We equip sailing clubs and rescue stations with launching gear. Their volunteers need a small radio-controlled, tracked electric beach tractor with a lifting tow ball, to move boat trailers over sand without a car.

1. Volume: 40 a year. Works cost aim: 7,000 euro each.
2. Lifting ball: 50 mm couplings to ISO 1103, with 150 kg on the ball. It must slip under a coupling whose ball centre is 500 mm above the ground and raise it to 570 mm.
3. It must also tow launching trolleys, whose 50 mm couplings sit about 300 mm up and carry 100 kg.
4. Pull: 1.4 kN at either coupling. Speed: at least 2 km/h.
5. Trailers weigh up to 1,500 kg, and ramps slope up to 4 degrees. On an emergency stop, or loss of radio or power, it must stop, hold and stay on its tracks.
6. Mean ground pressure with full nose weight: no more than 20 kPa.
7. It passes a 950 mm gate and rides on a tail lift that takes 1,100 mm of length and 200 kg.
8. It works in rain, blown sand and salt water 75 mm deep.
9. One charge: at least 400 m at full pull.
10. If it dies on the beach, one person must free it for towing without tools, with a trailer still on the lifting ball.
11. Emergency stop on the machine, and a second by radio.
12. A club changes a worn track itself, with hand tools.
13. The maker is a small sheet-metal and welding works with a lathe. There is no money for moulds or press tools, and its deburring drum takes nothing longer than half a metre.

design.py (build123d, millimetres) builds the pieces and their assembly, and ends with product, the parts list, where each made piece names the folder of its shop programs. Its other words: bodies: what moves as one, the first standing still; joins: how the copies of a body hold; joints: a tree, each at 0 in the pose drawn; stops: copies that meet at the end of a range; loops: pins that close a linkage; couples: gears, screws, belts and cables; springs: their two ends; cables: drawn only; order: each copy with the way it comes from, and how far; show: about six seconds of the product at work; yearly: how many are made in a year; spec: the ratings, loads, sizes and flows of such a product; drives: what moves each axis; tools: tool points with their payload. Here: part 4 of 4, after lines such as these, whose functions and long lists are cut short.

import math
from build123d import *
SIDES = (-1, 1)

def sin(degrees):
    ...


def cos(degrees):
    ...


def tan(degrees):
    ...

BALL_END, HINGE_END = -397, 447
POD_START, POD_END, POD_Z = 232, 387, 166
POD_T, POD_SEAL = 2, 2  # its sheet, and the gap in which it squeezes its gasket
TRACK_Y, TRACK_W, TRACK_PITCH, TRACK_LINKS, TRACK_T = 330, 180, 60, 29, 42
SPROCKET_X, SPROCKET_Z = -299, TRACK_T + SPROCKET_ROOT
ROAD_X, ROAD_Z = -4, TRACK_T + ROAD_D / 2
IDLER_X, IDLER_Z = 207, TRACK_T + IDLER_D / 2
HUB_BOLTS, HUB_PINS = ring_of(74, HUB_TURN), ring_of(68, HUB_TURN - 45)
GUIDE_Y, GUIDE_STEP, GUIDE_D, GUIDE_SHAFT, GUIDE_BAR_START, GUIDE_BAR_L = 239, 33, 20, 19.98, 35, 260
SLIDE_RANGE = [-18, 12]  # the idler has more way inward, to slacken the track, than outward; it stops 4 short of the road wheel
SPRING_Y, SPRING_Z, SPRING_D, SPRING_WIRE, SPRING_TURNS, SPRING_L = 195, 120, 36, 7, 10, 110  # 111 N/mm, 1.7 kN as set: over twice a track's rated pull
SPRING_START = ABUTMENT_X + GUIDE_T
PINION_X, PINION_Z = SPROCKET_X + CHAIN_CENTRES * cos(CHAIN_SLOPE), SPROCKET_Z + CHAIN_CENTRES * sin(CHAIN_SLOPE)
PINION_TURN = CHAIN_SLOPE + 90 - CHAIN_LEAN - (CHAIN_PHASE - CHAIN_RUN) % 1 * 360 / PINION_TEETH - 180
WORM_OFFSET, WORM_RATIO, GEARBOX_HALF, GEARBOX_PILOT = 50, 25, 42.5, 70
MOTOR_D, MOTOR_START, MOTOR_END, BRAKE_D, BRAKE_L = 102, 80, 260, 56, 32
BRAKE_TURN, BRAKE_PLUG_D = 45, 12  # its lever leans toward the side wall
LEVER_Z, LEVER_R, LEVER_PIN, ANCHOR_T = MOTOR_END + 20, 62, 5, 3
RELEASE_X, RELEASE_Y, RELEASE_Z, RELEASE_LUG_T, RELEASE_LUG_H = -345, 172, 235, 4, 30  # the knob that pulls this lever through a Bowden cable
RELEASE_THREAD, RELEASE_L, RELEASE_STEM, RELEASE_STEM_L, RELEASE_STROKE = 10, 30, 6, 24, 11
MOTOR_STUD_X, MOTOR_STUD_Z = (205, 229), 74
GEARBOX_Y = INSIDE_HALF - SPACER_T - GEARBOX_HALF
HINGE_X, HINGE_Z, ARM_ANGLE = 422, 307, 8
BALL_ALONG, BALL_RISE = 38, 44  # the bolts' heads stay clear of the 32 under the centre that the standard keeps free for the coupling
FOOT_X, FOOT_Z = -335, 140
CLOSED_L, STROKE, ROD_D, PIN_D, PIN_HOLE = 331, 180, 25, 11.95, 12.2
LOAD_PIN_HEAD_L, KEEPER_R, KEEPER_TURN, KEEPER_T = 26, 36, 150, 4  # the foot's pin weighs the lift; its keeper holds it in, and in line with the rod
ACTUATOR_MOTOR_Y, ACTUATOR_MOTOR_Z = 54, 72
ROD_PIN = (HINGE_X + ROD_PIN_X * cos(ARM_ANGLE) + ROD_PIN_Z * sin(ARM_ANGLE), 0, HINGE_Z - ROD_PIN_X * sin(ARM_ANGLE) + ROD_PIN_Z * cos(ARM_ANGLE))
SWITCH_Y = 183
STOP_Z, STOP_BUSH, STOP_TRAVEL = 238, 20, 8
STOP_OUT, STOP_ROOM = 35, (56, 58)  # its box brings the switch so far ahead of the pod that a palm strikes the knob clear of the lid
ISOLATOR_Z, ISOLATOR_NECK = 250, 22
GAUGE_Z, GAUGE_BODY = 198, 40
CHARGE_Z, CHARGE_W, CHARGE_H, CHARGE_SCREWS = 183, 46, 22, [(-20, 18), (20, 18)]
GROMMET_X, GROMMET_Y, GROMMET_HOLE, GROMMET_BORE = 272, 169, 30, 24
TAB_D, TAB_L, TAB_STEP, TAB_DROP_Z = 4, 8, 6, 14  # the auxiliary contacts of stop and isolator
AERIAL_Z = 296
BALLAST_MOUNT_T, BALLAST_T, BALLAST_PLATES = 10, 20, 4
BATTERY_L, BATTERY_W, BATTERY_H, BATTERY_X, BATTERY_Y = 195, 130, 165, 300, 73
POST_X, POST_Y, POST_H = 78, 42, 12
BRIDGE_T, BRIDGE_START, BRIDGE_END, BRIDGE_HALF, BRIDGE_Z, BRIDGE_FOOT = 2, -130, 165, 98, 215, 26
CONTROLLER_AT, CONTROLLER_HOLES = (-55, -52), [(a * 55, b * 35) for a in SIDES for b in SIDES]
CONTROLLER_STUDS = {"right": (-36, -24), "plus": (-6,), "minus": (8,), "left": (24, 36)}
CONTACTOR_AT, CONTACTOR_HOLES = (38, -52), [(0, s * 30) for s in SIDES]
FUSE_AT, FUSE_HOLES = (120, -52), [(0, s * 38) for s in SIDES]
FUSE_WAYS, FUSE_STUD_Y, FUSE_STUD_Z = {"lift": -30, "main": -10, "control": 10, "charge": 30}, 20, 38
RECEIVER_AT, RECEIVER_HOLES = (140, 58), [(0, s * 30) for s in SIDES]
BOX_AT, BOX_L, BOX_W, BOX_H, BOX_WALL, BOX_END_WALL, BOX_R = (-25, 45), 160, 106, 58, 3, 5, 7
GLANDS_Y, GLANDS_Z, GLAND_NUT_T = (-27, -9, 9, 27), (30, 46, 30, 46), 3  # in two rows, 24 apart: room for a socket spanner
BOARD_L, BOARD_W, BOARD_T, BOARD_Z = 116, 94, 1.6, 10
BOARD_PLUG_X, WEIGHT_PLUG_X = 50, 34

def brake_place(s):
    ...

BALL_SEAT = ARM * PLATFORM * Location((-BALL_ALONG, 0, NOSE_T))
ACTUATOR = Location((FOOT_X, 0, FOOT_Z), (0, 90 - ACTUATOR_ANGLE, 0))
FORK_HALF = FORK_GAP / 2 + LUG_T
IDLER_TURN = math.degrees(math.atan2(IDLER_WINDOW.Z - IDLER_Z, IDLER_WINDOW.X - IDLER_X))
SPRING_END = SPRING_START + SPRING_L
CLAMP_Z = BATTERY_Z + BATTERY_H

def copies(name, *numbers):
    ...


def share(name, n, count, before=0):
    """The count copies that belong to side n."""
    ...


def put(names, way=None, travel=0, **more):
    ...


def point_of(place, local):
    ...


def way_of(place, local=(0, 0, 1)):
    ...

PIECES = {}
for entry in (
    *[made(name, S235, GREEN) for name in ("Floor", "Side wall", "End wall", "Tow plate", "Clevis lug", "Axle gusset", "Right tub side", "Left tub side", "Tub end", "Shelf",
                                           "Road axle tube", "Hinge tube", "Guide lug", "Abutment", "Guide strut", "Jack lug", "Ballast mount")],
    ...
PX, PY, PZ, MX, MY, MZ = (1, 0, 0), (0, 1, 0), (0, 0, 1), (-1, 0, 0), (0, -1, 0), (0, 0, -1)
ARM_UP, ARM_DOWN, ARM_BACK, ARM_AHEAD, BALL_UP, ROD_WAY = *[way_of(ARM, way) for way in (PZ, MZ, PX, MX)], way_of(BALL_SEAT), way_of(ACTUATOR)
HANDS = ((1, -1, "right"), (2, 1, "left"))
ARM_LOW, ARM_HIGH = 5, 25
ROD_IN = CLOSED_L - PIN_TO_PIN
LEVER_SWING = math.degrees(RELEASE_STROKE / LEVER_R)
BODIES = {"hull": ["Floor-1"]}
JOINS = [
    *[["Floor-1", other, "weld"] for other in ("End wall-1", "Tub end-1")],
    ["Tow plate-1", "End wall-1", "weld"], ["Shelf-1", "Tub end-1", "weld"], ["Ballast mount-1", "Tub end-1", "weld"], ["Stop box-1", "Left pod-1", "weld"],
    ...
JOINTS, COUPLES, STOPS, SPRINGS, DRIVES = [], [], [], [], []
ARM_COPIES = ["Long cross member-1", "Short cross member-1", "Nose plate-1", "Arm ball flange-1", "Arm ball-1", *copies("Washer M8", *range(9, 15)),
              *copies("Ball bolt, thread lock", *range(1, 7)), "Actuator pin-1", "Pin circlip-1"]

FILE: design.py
for n, s, hand in HANDS:
    def own(*names):
        return [f"{name}-{n}" for name in names]

    pod, tub_side = f"{hand.title()} pod-1", f"{hand.title()} tub side-1"
    idler_hubs = own("Idler hub", "Outer idler hub")
    ARM_COPIES += own("Hinge rail", "Diagonal rail", "Nose rail", "Nose lug", "Nose cap", "Hinge gusset", "Rail end plate", "Hinge eye", "Hinge bush")
    BODIES |= {
        f"{hand} sprocket": own("Track sprocket", "Sprocket hub", "Chain wheel") + share("Hub screw, thread lock", n, 4) + share("Chain wheel screw, thread lock", n, 4)
        + share("Spring pin", n, 4) + share("Bearing 6005 outer ring", n, 2),
        f"{hand} pinion": own("Chain pinion", "Pinion set screw, thread lock", "Key", "Gearbox output"),
        f"{hand} armature": own("Motor armature"),
        f"{hand} road wheel": own("Road hub") + share("Road dish", n, 2) + share("Bearing 6805 outer ring", n, 2),
        f"{hand} slider": own("Slider", "Idler axle", "Tension bolt, nylon patch") + share("Guide bar", n, 2) + share("Slider set screw, thread lock", n, 2) + [f"Slider set screw, thread lock-{n + 4}"]
        + [f"{name}-{n + 2}" for name in ("Washer M16", "Axle circlip")] + share("Bearing 6005 inner ring", n, 2, 4),
        f"{hand} idler": idler_hubs + own("Hub O-ring", "Idler set screw, thread lock") + share("Idler dish", n, 2) + share("Bearing 6005 outer ring", n, 2, 4),
        f"{hand} release knob": own("Release knob"),
        f"{hand} brake lever": own("Brake lever"),
    }
    JOINS += [
        *[[f"Side wall-{n}", other, "weld"] for other in ("Floor-1", "End wall-1", "Shelf-1", "Road axle tube-1", "Guide strut-1", tub_side,
                                                          *own("Sprocket axle", "Hinge boss", "Guide lug", "Abutment", "Jack lug", "Release lug"))],
        *[[tub_side, other, "weld"] for other in ("Floor-1", "Tub end-1", "Shelf-1", f"Abutment-{n}")],
        *[[f"Clevis lug-{n}", other, "weld"] for other in ("Floor-1", "End wall-1", "Tow plate-1")],
        *[[f"Axle gusset-{n}", other, "weld"] for other in ("Floor-1", "End wall-1", f"Sprocket axle-{n}")],
        [f"Hinge boss-{n}", "Hinge tube-1", "weld"],
        *[[copy, "Floor-1", "weld"] for copy in own("Guide lug", "Abutment")],
        *[[copy, lug, "press"] for copy, lug in zip(share("Guide bush", n, 4), own("Guide lug", "Guide lug", "Abutment", "Abutment"))],
        [f"Pod gasket-{n}", tub_side, "glue"],
        [*own("Service gasket", "Service cover"), "glue"],
        *[[copy, f"Road hub-{n}", "weld"] for copy in share("Road dish", n, 2)],
        *[[copy, hub, "weld"] for copy, hub in zip(share("Idler dish", n, 2)[::s], idler_hubs)],
        *[[f"Hinge rail-{n}", other, "weld"] for other in ("Long cross member-1", *own("Diagonal rail", "Hinge gusset", "Hinge eye", "Rail end plate"))],
        *[[f"Nose rail-{n}", other, "weld"] for other in ("Nose plate-1", *own("Diagonal rail", "Nose cap", "Nose lug"))],
        [f"Diagonal rail-{n}", "Short cross member-1", "weld"], [f"Nose lug-{n}", "Nose plate-1", "weld"],
        *[[f"Hinge gusset-{n}", other, "weld"] for other in own("Hinge eye", "Rail end plate")], [*own("Hinge eye", "Rail end plate"), "weld"],
        [f"Axle circlip-{n}", f"Sprocket axle-{n}", "snap"], [f"Axle circlip-{n + 2}", f"Idler axle-{n}", "snap"],
        *[[f"Hinge bush-{n}", other, "press"] for other in own("Hinge gusset", "Hinge eye")], [*own("Shaft seal", "Gearbox spacer"), "press"],
        *[[copy, f"Side wall-{n}", "crimp"] for copy in share("Rivet nut", n, 2)],
        *[[copy, "End wall-1", "crimp"] for copy in share("Rivet nut", n, 2, 4)],
        *[[copy, pod, "press"] for copy in share("Clinch nut M6", n, 2)],
        *[[copy, other, "press"] for copy in share("Spring pin", n, 4) for other in own("Track sprocket", "Sprocket hub")],
        *[[copy, f"Sprocket hub-{n}", "press"] for copy in share("Bearing 6005 outer ring", n, 2)],
        *[[copy, hub, "press"] for copy, hub in zip(share("Bearing 6005 outer ring", n, 2, 4), idler_hubs)],
        *[[copy, f"Road hub-{n}", "press"] for copy in share("Bearing 6805 outer ring", n, 2)],
    ]
    JOINTS += [
        {"name": f"{hand} sprocket", "type": "hinge", "on": "hull", "moves": f"{hand} sprocket", "at": [SPROCKET_X, s * TRACK_Y, SPROCKET_Z], "axis": PY},
        {"name": f"{hand} pinion", "type": "hinge", "on": "hull", "moves": f"{hand} pinion", "at": [PINION_X, s * GEARBOX_Y, PINION_Z], "axis": PY},
        {"name": f"{hand} armature", "type": "hinge", "on": "hull", "moves": f"{hand} armature", "at": [PINION_X + MOTOR_START, s * GEARBOX_Y, PINION_Z + WORM_OFFSET], "axis": PX},
        {"name": f"{hand} road wheel", "type": "hinge", "on": "hull", "moves": f"{hand} road wheel", "at": [ROAD_X, s * TRACK_Y, ROAD_Z], "axis": PY},
        {"name": f"{hand} tensioner", "type": "slide", "on": "hull", "moves": f"{hand} slider", "at": [IDLER_X, s * GUIDE_Y, IDLER_Z], "axis": PX, "range": SLIDE_RANGE},
        {"name": f"{hand} idler", "type": "hinge", "on": f"{hand} slider", "moves": f"{hand} idler", "at": [IDLER_X, s * TRACK_Y, IDLER_Z], "axis": PY},
        # Pulled and locked by a twist, which is not drawn, the knob frees its track: a dead machine can be pushed or towed
        {"name": f"{hand} brake release", "type": "slide", "on": "hull", "moves": f"{hand} release knob", "at": [RELEASE_X, s * RELEASE_Y, RELEASE_Z], "axis": MX,
         "range": [0, RELEASE_STROKE], "holds_by": own("Release knob", "Release sleeve")},
        {"name": f"{hand} brake lever", "type": "hinge", "on": "hull", "moves": f"{hand} brake lever", "at": point_of(brake_place(s), (0, 0, LEVER_Z)),
         "axis": way_of(brake_place(s), MX), "range": [0, LEVER_SWING]},
    ]
    COUPLES += [
        {"follows": f"{hand} pinion", "drive": f"{hand} sprocket", "between": own("Chain pinion", "Chain wheel"), "belt": f"Chain-{n}"},
        {"follows": f"{hand} armature", "drive": f"{hand} pinion", "ratio": WORM_RATIO, "between": own("Motor armature", "Gearbox output"), "unit": True},
        *[{"follows": f"{hand} {joint}", "drive": f"{hand} sprocket", "between": [f"{dish_name}-{2 * n - 1}", f"Track sprocket-{n}"], "belt": f"Track-{n}"}
          for joint, dish_name in (("idler", "Idler dish"), ("road wheel", "Road dish"))],
        {"follows": f"{hand} brake lever", "drive": f"{hand} brake release", "ratio": LEVER_SWING / RELEASE_STROKE, "cable": True},
    ]
    # The taut track holds the idler between these stops, against its spring, whose bolt sets the preload
    STOPS += [{"joint": f"{hand} tensioner", "at": end, "between": own("Slider", "Side wall")} for end in SLIDE_RANGE]
    SPRINGS += [{"copy": f"Tension spring-{n}", "from": ["hull", [SPRING_START, s * SPRING_Y, SPRING_Z]], "to": [f"{hand} slider", [SPRING_END, s * SPRING_Y, SPRING_Z]]}]
    DRIVES += [{"joint": f"{hand} sprocket", "by": own("Motor stator", "Motor armature"), "rated": 80, "peak": 160, "speed": 340, "brake": True}]

BODIES |= {
    "arm": ARM_COPIES, "actuator": ["Actuator housing-1", "Actuator motor-1"], "actuator rod": ["Actuator rod-1"], "stop button": ["Emergency stop button-1"],
    "isolator key": ["Isolator key-1", "Key ring-1", "Spare key head-1", "Spare key blade-1", "Key tag-1"],
}
JOINTS += [
    {"name": "arm", "type": "hinge", "on": "hull", "moves": "arm", "at": [HINGE_X, 0, HINGE_Z], "axis": PY, "range": [ARM_LOW - ARM_ANGLE, ARM_HIGH - ARM_ANGLE]},
    {"name": "actuator swing", "type": "hinge", "on": "hull", "moves": "actuator", "at": [FOOT_X, 0, FOOT_Z], "axis": MY, "range": [-3, 6]},
    {"name": "lift", "type": "slide", "on": "actuator", "moves": "actuator rod", "at": list(ROD_PIN), "axis": ROD_WAY, "range": [ROD_IN, ROD_IN + STROKE]},
    {"name": "emergency stop", "type": "slide", "on": "hull", "moves": "stop button", "at": [POD_END + STOP_OUT, SWITCH_Y, STOP_Z], "axis": MX, "range": [0, STOP_TRAVEL],
     "holds_by": ["Emergency stop button-1", "Emergency stop switch-1"]},
    # At 0 the isolator is off and its key pulls out
    {"name": "isolator", "type": "hinge", "on": "hull", "moves": "isolator key", "at": [POD_END, -SWITCH_Y, ISOLATOR_Z], "axis": PX, "range": [0, 90], "holds_by": ["Isolator key-1", "Isolator-1"]},
]
# 150 kg on the ball ask 1.9 kN of the actuator, and 2.6 kN with all the pull that the tracks grip; the ball rises 193
DRIVES += [{"joint": "lift", "by": ["Actuator housing-1", "Actuator rod-1"], "rated": 4000, "peak": 5000, "speed": 10, "brake": True}]


def bearing(size, k):
    return [f"Bearing {size} inner ring-{k}", f"Bearing {size} outer ring-{k}"]


def group(name, *steps):
    return {"group": name, "steps": list(steps)}


def pod_steps(n, s, hand):
    def inside(copy, travel):
        return put(copy, path=[[-travel, 0, 0], [0, -s * 75, 0]])

    switches = {
        "right": [inside("Isolator-1", 35), put("Isolator nut-1", PX, 35), put("Battery gauge-1", PX, 35), inside("Gauge nut-1", 30)],
        "left": [inside("Emergency stop switch-1", 48), put("Emergency stop nut-1", PX, 15), put("Emergency stop button-1", PX, 40), inside("Charging socket-1", 12),
                 put(copies("Socket screw", 1, 2), PX, 15)],
    }
    return group(f"{hand} pod", put(f"{hand.title()} pod-1"), *([put("Stop box-1", PX, 10)] if s > 0 else []), put(share("Clinch nut M6", n, 2), path=[[0, 0, -10], [0, -s * 75, 0]]), *switches[hand])


def side_steps(n, s, hand):
    """The pod and the running gear of one side."""
    out, back, keyway = (0, s, 0), (0, -s, 0), (cos(PINION_TURN), 0, sin(PINION_TURN))
    inner, outer = 2 * n - 1, 2 * n
    inner_dish, outer_dish = (outer, inner) if s < 0 else (inner, outer)
    bushes = share("Guide bush", n, 4)
    return [
        put(f"Pod gasket-{n}", path=[[0, s * 2, 0], [200, 0, 0]]), pod_steps(n, s, hand),
        put(f"@{hand} pod", path=[[0, s * 1.2, 0], [230, 0, 0]]), put(share("Cap screw M6, thread lock", n, 2), PZ, 15),
        put(f"Grommet-{n}", PZ, 10),  # the cables' lugs go on through the hatch in the tub, before the batteries are in
        put(bushes[:2], MX, 20), put(bushes[2:], PX, 20),
        group(f"{hand} slider", put(f"Slider-{n}"), put(f"Idler axle-{n}", out, 40), put(f"Slider set screw, thread lock-{n + 4}", MX, 15)),
        put(f"@{hand} slider", out, 80), put(share("Guide bar", n, 2), PX, 260),
        put(f"Slider set screw, thread lock-{inner}", MZ, 15), put(f"Slider set screw, thread lock-{outer}", PZ, 15),
        put(f"Guide plate-{n}", out, 120), put(share("Guide screw, thread lock", n, 4), out, 15),
        put(f"Tension spring-{n}", PX, 150), put(f"Washer M16-{n + 2}", PX, 40), put(f"Tension bolt, nylon patch-{n}", PX, 230),  # left slack until the track is on
        group(f"{hand} road axle", put(f"Road axle-{n}"), put(f"Axle O-ring-{n}", back, 50)),
        put(f"@{hand} road axle", out, 80), put(f"Axle cross bolt-{n}", MX, 55), put(f"Lock nut M8-{n}", PX, 15),
        group(f"{hand} jack screw", put(f"Jack screw-{n}"), put(f"Jack nut-{n}", PX, 25)),
        group(f"{hand} gearmotor", put([f"{name}-{n}" for name in ("Gearbox case", "Gearbox output", "Motor stator", "Motor armature", "Motor brake", "Brake lever")]),
              put(f"Gearbox spacer-{n}", out, 60), put(f"Shaft seal-{n}", out, 50)),
        put(f"@{hand} gearmotor", path=[[0, -s * 42, 0], [0, 0, 230]]), put(share("Washer M8", n, 4), out, 10), put(share("Gearbox bolt, thread lock", n, 4), out, 40),
        put(f"@{hand} jack screw", MX, 20), put([f"Release sleeve-{n}", f"Release knob-{n}"], MX, 90), put(f"Release nut, thread lock-{n}", PX, 35),
        put(f"Key-{n}", keyway, 10), put(f"Chain pinion-{n}", out, 35), put(f"Pinion set screw, thread lock-{n}", keyway, 15),
        group(f"{hand} sprocket", put(f"Sprocket hub-{n}"), put(bearing(6005, inner), back, 20), put(bearing(6005, outer), out, 20), put(f"Track sprocket-{n}", out, 25),
              *[put(copy, path=[[0, -s * 31, 0], [x, 0, z]]) for copy, (x, z) in zip(share("Hub screw, thread lock", n, 4), HUB_BOLTS)],
              put(share("Spring pin", n, 4), out, 35), put(f"Chain wheel-{n}", back, 15), put(share("Chain wheel screw, thread lock", n, 4), back, 25)),
        group(f"{hand} road wheel", put(f"Road hub-{n}"), put(f"Road dish-{inner_dish}", back, 30), put(f"Road dish-{outer_dish}", out, 30),
              put(bearing(6805, inner), back, 15), put(f"Bearing spacer-{n}", out, 110), put(bearing(6805, outer), out, 15)),
        group(f"{hand} idler", put(f"Idler hub-{n}"), put(f"Idler dish-{inner_dish}", back, 15), put(bearing(6005, inner + 4), back, 20), put(f"Hub O-ring-{n}", out, 40)),
        group(f"{hand} outer idler", put(f"Outer idler hub-{n}"), put(f"Idler dish-{outer_dish}", out, 15), put(bearing(6005, outer + 4), out, 20)),
        put(f"@{hand} sprocket", out, 110), put(f"Axle circlip-{n}", out, 10), put(f"Chain-{n}", in_place="opened"),
        put(f"@{hand} road wheel", out, 140), put(f"Shim ring-{n}", out, 20), put(f"Axle nut, thread lock-{n}", out, 20), put(f"@{hand} idler", out, 110),
        # With the hull on blocks and the idler drawn in, the belt has 36 of slack. It is hooked over the sprocket, hangs clear under the road wheel, and slides sideways
        # onto the idler's inner rim; the outer half then closes in its horns. A track is changed the same way, with chain and wheels in place
        put(f"Track-{n}", in_place="wound"), put(f"@{hand} outer idler", out, 120), put(f"Axle circlip-{n + 2}", out, 10),
        put(f"Idler set screw, thread lock-{n}", (cos(IDLER_TURN), 0, sin(IDLER_TURN)), 15),
    ]


def both(name):
    return copies(name, 1, 2)


ORDER = [
    put("Floor-1"), put(both("Clevis lug"), PZ, 10), put(both("Axle gusset"), PZ, 10), put("Tow plate-1", MX, 10), put("End wall-1", MX, 55), put("Tub end-1", PZ, 10), put("Ballast mount-1", PX, 10),
    put(["Right tub side-1", "Left tub side-1"], PZ, 10), put("Shelf-1", PZ, 10), put("Side wall-1", MY, 10), put("Road axle tube-1", PY, 20), put("Guide strut-1", PY, 20),
    put("Hinge boss-1", PY, 20), put("Hinge tube-1", PY, 20), put("Hinge boss-2", PY, 20), put("Side wall-2", PY, 20), put(both("Jack lug"), PZ, 180), put(both("Release lug"), PZ, 100),
    *[put(f"{name}-{n}", (0, s, 0), travel) for n, s, _ in HANDS for name, travel in (("Sprocket axle", 125), ("Guide lug", 10), ("Abutment", 80))],
    put(copies("Rivet nut", 1, 2), MY, 20), put(copies("Rivet nut", 3, 4), PY, 20), put(copies("Rivet nut", 5, 6, 7, 8), MX, 20), put("Aerial-1", PX, 10),
    put("Drain valve-1", PZ, 25),
    put("Swan neck ball-1", MX, 10), put(both("Swan neck bolt"), MX, 55), put(both("Washer M16"), path=[[60, 0, 0], [0, 0, 120]]), put(both("Lock nut M16"), path=[[60, 0, 0], [0, 0, 120]]),
    *[step for side in HANDS for step in side_steps(*side)],
    group("tray", put("Battery tray-1"), put(both("Clinch nut M8"), PZ, 25), put(["Tray lining-1", "Battery spacer-1"], PZ, 25)),
    put("@tray", PZ, 250), put(both("Battery bolt, nylon patch"), MZ, 200),
    put(both("Battery"), PZ, 250), put("Battery clamp-1", PZ, 80), put(copies("Lock nut M8", 3, 4), PZ, 25),
    group("control box", put("Control box-1"), put(copies("Cable gland", 1, 2, 3, 4), MX, 15), put(copies("Cable gland", 5, 6, 7, 8), PX, 15),
          put(copies("Gland nut", 1, 2, 3, 4), path=[[6, 0, 0], [0, 0, 45]]), put(copies("Gland nut", 5, 6, 7, 8), path=[[-6, 0, 0], [0, 0, 45]]), put("Control board-1", PZ, 55),
          put(copies("Tapping screw", 1, 2, 3, 4), PZ, 60), put("Box gasket-1", PZ, 10), put("Box cover-1", PZ, 10), put(copies("Tapping screw", 5, 6, 7, 8), PZ, 15)),
    group("electrics", put("Electrics bridge-1"), put(copies("Clinch nut M4", *range(1, 15)), MZ, 10),
          put(["Motor controller-1", "Contactor-1", "Fuse holder-1", "Receiver-1"], PZ, 10), put("@control box", PZ, 70), put(copies("Cap screw M4, nylon patch", *range(1, 15)), PZ, 70)),
    put("@electrics", PZ, 250), put(copies("Washer M4", 1, 2, 3, 4), PZ, 240), put(copies("Cap screw M4, nylon patch", 15, 16, 17, 18), PZ, 240),
    put(["Actuator housing-1", "Actuator motor-1", "Actuator rod-1"], ROD_WAY, 270),
    put("Load pin-1", path=[[0, -55, 0], [60, 0, 230]]), put("Cap screw M6, thread lock-5", path=[[0, -30, 0], [60, 0, 230]]),
    group("lid", put("Lid-1"), put("Slot gutter-1", MZ, 50), put("Lid gasket-1", MZ, 50)),
    put("@lid", path=[[0, 0, 40], [130 * way for way in ROD_WAY]]),
    put(copies("Washer M6", 1, 2), MY, 10), put(copies("Washer M6", 3, 4), PY, 10), put(copies("Lid screw", 1, 2), MY, 25), put(copies("Lid screw", 3, 4), PY, 25),
    group("arm", put("Nose plate-1"), put(both("Nose rail"), ARM_DOWN, 10), put(both("Nose cap"), ARM_AHEAD, 5), put(both("Nose lug"), ARM_DOWN, 30),
          put(both("Diagonal rail"), ARM_DOWN, 30), put("Short cross member-1", ARM_UP, 30), put(both("Hinge rail"), ARM_UP, 30), put("Long cross member-1", ARM_UP, 30),
          put(both("Hinge gusset"), ARM_DOWN, 10), put(both("Rail end plate"), ARM_BACK, 10), put("Hinge eye-1", MY, 40), put("Hinge eye-2", PY, 40),
          put("Hinge bush-1", PY, 25), put("Hinge bush-2", MY, 25),
          put(["Arm ball flange-1", "Arm ball-1"], BALL_UP, 10), put(copies("Washer M8", *range(9, 15)), BALL_UP, 80), put(copies("Ball bolt, thread lock", *range(1, 7)), BALL_UP, 90)),
    put("@arm", PZ, 80), put(both("Hinge shim"), MZ, 50),
    *[put(f"{name}-{n}", (0, s, 0), travel) for n, s, _ in HANDS for name, travel in (("Hinge sleeve", 30), ("Washer M20", 10), ("Hinge bolt, thread lock", 65))],
    put("Actuator pin-1", PY, 60), put("Pin circlip-1", MY, 8),
    *[step for n, _, hand in HANDS for step in (group(f"{hand} service cover", put(f"Service cover-{n}"), put(f"Service gasket-{n}", PX, 5)), put(f"@{hand} service cover", MX, 10))],
    put(copies("Thumb screw, nylon patch", 1, 2, 3, 4), MX, 25),
    *[put(f"Ballast plate-{k + 1}", PX, 20) for k in range(BALLAST_PLATES)], put(copies("Washer M8", *range(15, 19)), PX, 10), put(copies("Ballast bolt, thread lock", 1, 2, 3, 4), PX, 95),
    put(["Charging plug-1", "Plug handle-1"], PX, 25), put("Isolator key-1", PX, 35),
    put(["Spare key head-1", "Spare key blade-1"], PX, 40), put("Key tag-1", PX, 40), put("Key ring-1", in_place="opened"),
]


def lead(d, colour, *corners):
    """A cable in the hull that runs straight from corner to corner, and bends at three diameters."""
    corners = [Vector(p) for p in corners]
    ways = [(b - a).normalized() for a, b in zip(corners, corners[1:])]
    through = [(corners[0], ways[0])]
    for corner, before, after in zip(corners[1:], ways, ways[1:]):
        setback = BEND * d * tan(before.get_angle(after) / 2)
        through += [(corner - before * setback, before), (corner + after * setback, after)]
    through.append((corners[-1], ways[-1]))
    return {"d": d, "finish": f"{colour} rubber", "through": [["hull", [round(v, 2) for v in at], [round(v, 3) for v in way]] for at, way in through]}


def over(start, z, *between):
    """From a terminal straight up to that height, and on at it through the places (x, y)."""
    return [start, (*start[:2], z), *[(x, y, z) for x, y in between]]


def at_gland(x, k, y=0, z=0):
    return (x, BOX_AT[1] + GLANDS_Y[k] + y, BRIDGE_Z + GLANDS_Z[k] + z)


def into_box(end, k, y=0, z=0, plug_x=BOARD_PLUG_X):
    """Through gland k of that end of the control box, and down into its plug on the board."""
    over_plug = at_gland(BOX_AT[0] + end * (plug_x - z), k, y, z)
    return [at_gland(BOX_AT[0] + end * (BOX_L / 2 + 42), k, y, z), over_plug, (*over_plug[:2], BRIDGE_Z + BOARD_Z + BOARD_T)]


def fuse_stud(way, side, x=0, y=0, z=0):
    """Side -1 is the supply's."""
    return (FUSE_AT[0] + FUSE_WAYS[way] + x, FUSE_AT[1] + side * FUSE_STUD_Y + y, BRIDGE_Z + FUSE_STUD_Z + z)


def controller_stud(name, k=0):
    return (CONTROLLER_AT[0] + CONTROLLER_STUDS[name][k], CONTROLLER_AT[1] - 28, BRIDGE_Z + 48)


def battery_post(end, s, x=0, y=0):
    return (BATTERY_X + end * POST_X + x, s * (BATTERY_Y + POST_Y) + y, CLAMP_Z + POST_H - 0.5)


def to_pod(start, s, x, y, top, z):
    """Along the shelf from x = start, and down through its grommet to that height."""
    return [(start, s * (GROMMET_Y + y), top), (GROMMET_X + x, s * (GROMMET_Y + y), top), (GROMMET_X + x, s * (GROMMET_Y + y), z)]


def brake_lead(s):
    """From the brake's plug to the run beside the bridge."""
    x, z = PINION_X + MOTOR_END + BRAKE_L + BRAKE_PLUG_D / 2, PINION_Z + WORM_OFFSET
    return [(x, s * (GEARBOX_Y - BRAKE_PLUG_D / 2), z), (x, s * BRAKE_RUN_Y, z), (x, s * BRAKE_RUN_Y, BRAKE_RUN)]


def release_cable(s, hand):
    """Sheath and wire. The bow over the gearbox has slack for the chain's take-up."""
    anchor, tip = [point_of(brake_place(s), (0, LEVER_R, z)) for z in (MOTOR_END, LEVER_Z - 1.5)]
    sheath = [["hull", at, PX] for at in ([RELEASE_X + RELEASE_L, s * RELEASE_Y, RELEASE_Z], [PINION_X, anchor[1], HIGH_RUN], [0, *anchor[1:]], anchor)]
    ends = [f"{hand} release knob", [RELEASE_X + RELEASE_STEM_L, s * RELEASE_Y, RELEASE_Z], PX], [f"{hand} brake lever", tip, PX]
    return [{"d": 5, "finish": "black plastic", "through": sheath}, {"d": 1.5, "finish": "stainless steel", "through": [ends[0], *sheath, ends[1]]}]


BEND, HEAVY, LIGHT, SINGLE, SIGNAL = 3.05, 6.5, 4, 2.6, 3  # 10 mm2; 4 mm2 or several thin cores; 1.5 mm2; three cores of 0.14 mm2
LOW_RUN, MOTOR_RUN, HIGH_RUN, TOP_RUN, BRAKE_RUN = 284, PINION_Z + WORM_OFFSET + MOTOR_STUD_Z, 307, 317, 270  # the heights at which cables cross
CONTROL_RUN, LINK_RUN, BRAKE_RUN_Y = 291, 302, 106
MOTOR_STUDS = [PINION_X + x for x in MOTOR_STUD_X]
WEIGHT_LEAD = into_box(-1, 0, 0, 1.6, WEIGHT_PLUG_X)
CONTACTOR_IN, CONTACTOR_OUT = [(CONTACTOR_AT[0] + s * 11, CONTACTOR_AT[1], BRIDGE_Z + 62) for s in (1, -1)]
FUSE_IN, CHARGE_FUSE = [fuse_stud("charge", s, x=5, z=-4) for s in SIDES]
MAIN_FUSE, CONTROL_FUSE, LIFT_FUSE = fuse_stud("main", 1), fuse_stud("control", 1), fuse_stud("lift", 1, y=5, z=-3)
ISOLATOR_STUDS = [(POD_END - POD_T - 50, s * 11 - SWITCH_Y, ISOLATOR_Z) for s in (1, -1)]
STOP_STUDS = [(POD_END + STOP_OUT - POD_T - 60, s * 13 + SWITCH_Y, STOP_Z) for s in SIDES]
ISOLATOR_TABS = [(POD_END - POD_T - 36 - TAB_L, s * TAB_STEP - SWITCH_Y, ISOLATOR_Z - TAB_DROP_Z) for s in (1, -1)]
STOP_TABS = [(POD_END + STOP_OUT - POD_T - 46 - TAB_L, s * TAB_STEP + SWITCH_Y, STOP_Z - TAB_DROP_Z) for s in SIDES]
SOCKET_PINS = [(POD_END - 30, SWITCH_Y + y, CHARGE_Z + 4) for y in (-14, 0, 14)]
GAUGE_PINS = [(POD_END - 28, s * 8 - SWITCH_Y, GAUGE_Z) for s in (1, -1)]
ACTUATOR_LEAD = lead(5, "black", at_gland(-150, 2), *into_box(-1, 2)[1:])
ACTUATOR_LEAD["through"][:0] = [["actuator", point_of(ACTUATOR, (0, ACTUATOR_MOTOR_Y, 185)), ROD_WAY], ["hull", [-172, 80, 284], [0, 0, -1]]]

# Supply rails
#   24 V traction: two 12 V 35 Ah batteries in series, 80 A fuse, isolator, emergency stop, contactor, motor controller; 10 mm2.
#     62 A at the rated pull, for which a charge lasts a quarter of an hour; 120 A for seconds; about 25 A with a trailer on firm sand.
#   24 V control: from the battery through its own 5 A breaker, the isolator's auxiliary contact and the stop's second contact to the board; 1.2 A, 1.5 mm2.
#     It feeds brakes, contactor coil, relay coils and the gauge. The motors can't feed it: its only link to their side is the precharge diode, which blocks that way.
#   24 V lift: from the contactor's output through its own 10 A breaker to the board's relays; 5 A, 6.3 A at peak, 1.5 mm2.
#     Back along this lead the board charges the motor controller through 220 ohms, and closes the contactor only when that is done.
#   5 V: the board's converter, 0.1 A, for its controller, the receiver, the load pin and the actuator's potentiometer; from it 3.3 V, 1 mA, for the gyro.
#   Charging: socket through its own 30 A breaker to the battery's plus, and to its minus; 10 A, 4 mm2.
#   The three breakers reset themselves, so only a dead short, which blows the 80 A fuse, takes the lid off.
# Who drives what
#   Right and left motor, 31 A and 60 A at peak: channels 1 and 2 of the motor controller, two 10 mm2 leads each. No encoders: the operator steers by sight.
#   Right and left brake, 0.4 A, and the contactor's coil, 0.25 A: a MOSFET each on the board, two-core leads. Without current the brakes hold.
#     A brake that is released by hand opens its coil's lead; the board sees that, and won't drive.
#   Actuator: two relays set its way while no current flows; a MOSFET starts and stops it, and cuts it at 7 A by a shunt. The same five-core lead brings its potentiometer back.
#   Receiver: serial input of the board. Its aerial lead leaves under the hinge tube.
#   Motor controller: the board sends it the two speeds and a current limit through an optocoupler, so their three-core lead carries none of the motors' return.
#   Load pin in the actuator's foot: analogue input of the board, three-core lead. With the stroke and the motors' current it gives the weight on the arm's ball at all times.
#   Gyro and accelerometer on the board: cut the drive when the hull pitches 8 deg within 150 mm of track, as only a step of 70 mm also does, or leans more than 20 deg.
#   Pilot contact of the charging socket: input of the board, which keeps the contactor open while a charger bridges it to minus. The plug with the handle is a blank.
#   Emergency stop: one contact breaks the traction rail, the other the control rail, so the contactor drops and the brakes fall in even if a trailer drives the motors.
# What keeps it on its tracks
#   Pull limit: with 150 kg on the arm's ball the tractor would rear at 2.0 kN with the arm low and 1.6 kN with it high, and sooner when it pushes or carries less.
#     The board works that pull out from stroke and load pin, and holds the motors to 0.9 of it. With the arm empty that is 1.42 kN at most, which covers the swan neck:
#     it takes 100 kg, and would then rear at 1.8 kN.
#   The handset's stop and loss of radio: the board ramps the motors down within that limit, and only then drops the brakes.
#   Emergency stop and loss of power: the motors run free, and the brakes slip against their armatures, which count as 610 kg at the tracks.
#     From 2.2 km/h the tractor stops in 0.12 m alone, in 0.2 m with 750 kg and in 0.26 m with 1500 kg, which pushes on the ball with 0.85 kN; on a slope of 4 deg, with 1.2 kN.
#   In the upper half of the lift the board halves the speed, and it won't drive a load down a slope of more than 2 deg. On slopes a tenth of the trailer's weight belongs on the ball.
# What runs to the pods goes round the batteries, so that they lift straight out. Lugs, boots and ties are left off; the board's three supply cores share a three-hole gland,
# and the two signal leads a two-hole gland
CABLES = [
    lead(HEAVY, "red", battery_post(1, 1, 5.5), battery_post(1, 1, 26), battery_post(1, -1, 26), battery_post(1, -1, 5.5)),
    lead(HEAVY, "red", battery_post(-1, -1, -5.5), battery_post(-1, -1, -34), (176, *FUSE_IN[1:]), FUSE_IN),
    lead(HEAVY, "red", *over(MAIN_FUSE, HIGH_RUN), *to_pod(MAIN_FUSE[0], -1, 4, -5, HIGH_RUN, ISOLATOR_Z), (312, *ISOLATOR_STUDS[0][1:]), ISOLATOR_STUDS[0]),
    lead(HEAVY, "red", ISOLATOR_STUDS[1], (318, *ISOLATOR_STUDS[1][1:]), *to_pod(186, -1, 4, 5, TOP_RUN, ISOLATOR_Z)[::-1], *to_pod(186, 1, 4, 5, TOP_RUN, STOP_Z),
         (311, *STOP_STUDS[1][1:]), STOP_STUDS[1]),
    lead(HEAVY, "red", STOP_STUDS[0], (311, *STOP_STUDS[0][1:]), *to_pod(160, 1, 4, -5, HIGH_RUN, STOP_Z)[::-1], *over(CONTACTOR_IN, HIGH_RUN)[::-1]),
    lead(HEAVY, "red", *over(CONTACTOR_OUT, HIGH_RUN), *over(controller_stud("plus"), HIGH_RUN)[::-1]),
    lead(HEAVY, "black", *over(controller_stud("minus"), LOW_RUN, (controller_stud("minus")[0], BATTERY_Y + POST_Y), (155, BATTERY_Y + POST_Y)), battery_post(-1, 1, -32), battery_post(-1, 1, -5.5)),
    *[lead(HEAVY, "red", *over(near, MOTOR_RUN, (near[0], s * GEARBOX_Y), (MOTOR_STUDS[0] - 5, s * GEARBOX_Y))) for s, near in ((-1, controller_stud("right", 1)), (1, controller_stud("left", 1)))],
    *[lead(HEAVY, "blue", *over(far, MOTOR_RUN, (far[0], s * 186), (MOTOR_STUDS[1], s * 186), (MOTOR_STUDS[1], s * (GEARBOX_Y + 5)))) for s, far in ((-1, controller_stud("right")), (1, controller_stud("left")))],
    lead(LIGHT, "grey", *brake_lead(-1), (-162, -BRAKE_RUN_Y, BRAKE_RUN), at_gland(-162, 1), *into_box(-1, 1)[1:]),
    lead(LIGHT, "grey", *brake_lead(1), (-147, BRAKE_RUN_Y, BRAKE_RUN), *into_box(-1, 3)),
    lead(SIGNAL, "grey", (CONTROLLER_AT[0] - 56, CONTROLLER_AT[1], BRIDGE_Z + 20), (-147, CONTROLLER_AT[1], BRIDGE_Z + 20), *into_box(-1, 0, 0, -1.6)),
    lead(SIGNAL, "black", (FOOT_X, -FORK_HALF - LOAD_PIN_HEAD_L, FOOT_Z), (FOOT_X, -70, FOOT_Z), (-290, -70, WEIGHT_LEAD[0][2]), (-175, -70, WEIGHT_LEAD[0][2]), (-175, *WEIGHT_LEAD[0][1:]),
         *WEIGHT_LEAD[1:]),
    *[cable for _, s, hand in HANDS for cable in release_cable(s, hand)],
    ACTUATOR_LEAD,
    lead(SINGLE, "red", *over(CONTROL_FUSE, CONTROL_RUN), *to_pod(CONTROL_FUSE[0], -1, -1, -9.5, CONTROL_RUN, ISOLATOR_TABS[0][2]), (325, *ISOLATOR_TABS[0][1:]), ISOLATOR_TABS[0]),
    lead(SINGLE, "red", ISOLATOR_TABS[1], (325, *ISOLATOR_TABS[1][1:]), *to_pod(190, -1, -1, 9.5, LINK_RUN, ISOLATOR_TABS[1][2])[::-1], *to_pod(190, 1, -1, 9.5, LINK_RUN, STOP_TABS[1][2]),
         (315, *STOP_TABS[1][1:]), STOP_TABS[1]),
    lead(SINGLE, "red", STOP_TABS[0], (315, *STOP_TABS[0][1:]), *to_pod(145, 1, -1, -9.5, CONTROL_RUN, STOP_TABS[0][2])[::-1], (145, BOX_AT[1] + GLANDS_Y[0], CONTROL_RUN),
         at_gland(112, 0, 0, 1.6), *into_box(1, 0, 0, 1.6)[1:]),
    lead(SINGLE, "black", battery_post(-1, 1, 0, -5.5), battery_post(-1, 1, 0, -30), at_gland(160, 0, 1.4, 17), at_gland(125, 0, 1.4, -0.8), *into_box(1, 0, 1.4, -0.8)[1:]),
    lead(HEAVY, "red", (CONTACTOR_OUT[0], CONTACTOR_AT[1] - 5, BRIDGE_Z + 58), (CONTACTOR_OUT[0], CONTACTOR_AT[1] - 30, BRIDGE_Z + 58), fuse_stud("lift", -1, y=-10, z=20), fuse_stud("lift", -1)),
    lead(SINGLE, "orange", LIFT_FUSE, at_gland(LIFT_FUSE[0], 0, -1.4, -0.8), *into_box(1, 0, -1.4, -0.8)[1:]),
    lead(LIGHT, "grey", *over((CONTACTOR_AT[0] + 24, CONTACTOR_AT[1] + 8, BRIDGE_Z + 21), BRIDGE_Z + GLANDS_Z[1], (97, 0)), *into_box(1, 1)),
    lead(LIGHT, "grey", (RECEIVER_AT[0] - 15, BOX_AT[1] + GLANDS_Y[2], BRIDGE_Z + 15), (114, BOX_AT[1] + GLANDS_Y[2], BRIDGE_Z + 15), *into_box(1, 2)),
    lead(2.8, "black", (HINGE_END, 0, AERIAL_Z), (HINGE_END - 7, 0, AERIAL_Z), (HINGE_END - 16, 0, 286), (HINGE_END - 16, -148, 286), (168, -148, 286), (168, RECEIVER_AT[1], 286),
         (168, RECEIVER_AT[1], BRIDGE_Z + 15), (RECEIVER_AT[0] + 15, RECEIVER_AT[1], BRIDGE_Z + 15)),
    lead(LIGHT, "black", SOCKET_PINS[0], (340, *SOCKET_PINS[0][1:]), *to_pod(BATTERY_X - POST_X, 1, -5, -6, MOTOR_RUN, CHARGE_Z + 4)[::-1],
         *over((*battery_post(-1, 1)[:2], CLAMP_Z + POST_H + 2), MOTOR_RUN)[::-1]),
    lead(LIGHT, "red", SOCKET_PINS[1], (340, *SOCKET_PINS[1][1:]), *to_pod(178, 1, -7, 0, MOTOR_RUN, CHARGE_Z + 4)[::-1], (178, CHARGE_FUSE[1], MOTOR_RUN), (178, *CHARGE_FUSE[1:]), CHARGE_FUSE),
    lead(LIGHT, "grey", SOCKET_PINS[2], (340, *SOCKET_PINS[2][1:]), *to_pod(165, 1, -5, 6, MOTOR_RUN, CHARGE_Z + 4)[::-1], (97, BOX_AT[1] + GLANDS_Y[3], MOTOR_RUN), *into_box(1, 3)),
    lead(SINGLE, "red", GAUGE_PINS[1], (345, *GAUGE_PINS[1][1:]), (345, ISOLATOR_TABS[1][1], ISOLATOR_TABS[1][2] - TAB_D / 2)),
    lead(SINGLE, "black", GAUGE_PINS[0], (340, *GAUGE_PINS[0][1:]), *to_pod(194, -1, -6, 0, MOTOR_RUN, GAUGE_Z)[::-1], (194, BATTERY_Y + POST_Y + 22, MOTOR_RUN),
         battery_post(-1, 1, 0, 22), battery_post(-1, 1, 0, 5.5)),
]

product = {
    "name": "Tracked electric beach tractor",
    "yearly": 40,
    "pieces": PIECES,
    "bodies": BODIES,
    "joins": JOINS,
    "joints": JOINTS,
    "stops": STOPS,
    "loops": [{"between": ["actuator rod", "arm"], "at": list(ROD_PIN), "axis": PY}],
    "couples": COUPLES,
    "springs": SPRINGS,
    "drives": DRIVES,
    "tools": [{"on": "Arm ball-1", "at": point_of(BALL_SEAT, (0, 0, BALL_RISE)), "payload_kg": 150}],
    "cables": CABLES,
    "order": ORDER,
    "show": [
        {"move": {"right sprocket": 240, "left sprocket": 240, "lift": ROD_IN}, "seconds": 1.5},
        {"move": {"lift": ROD_IN + STROKE}, "seconds": 2},
        {"move": {"right sprocket": -120, "left sprocket": -120}, "seconds": 1.5},
        {"move": {"right sprocket": 0, "left sprocket": -240}, "seconds": 1},
        {"move": {"lift": 0}, "seconds": 1},
    ],
    "spec": {
        "grams": 193000,
        "volts": 24, "watts": 1500, "use": "outdoor, wet, vehicle",
        "loads": [{"on": "Arm ball-1", "newtons": 1470, "way": MZ}, {"on": "Arm ball-1", "newtons": 1400, "way": MX}, {"on": "Swan neck ball-1", "newtons": 1400, "way": MX},
                  {"on": "Swan neck ball-1", "newtons": 980, "way": MZ}],
    },
}
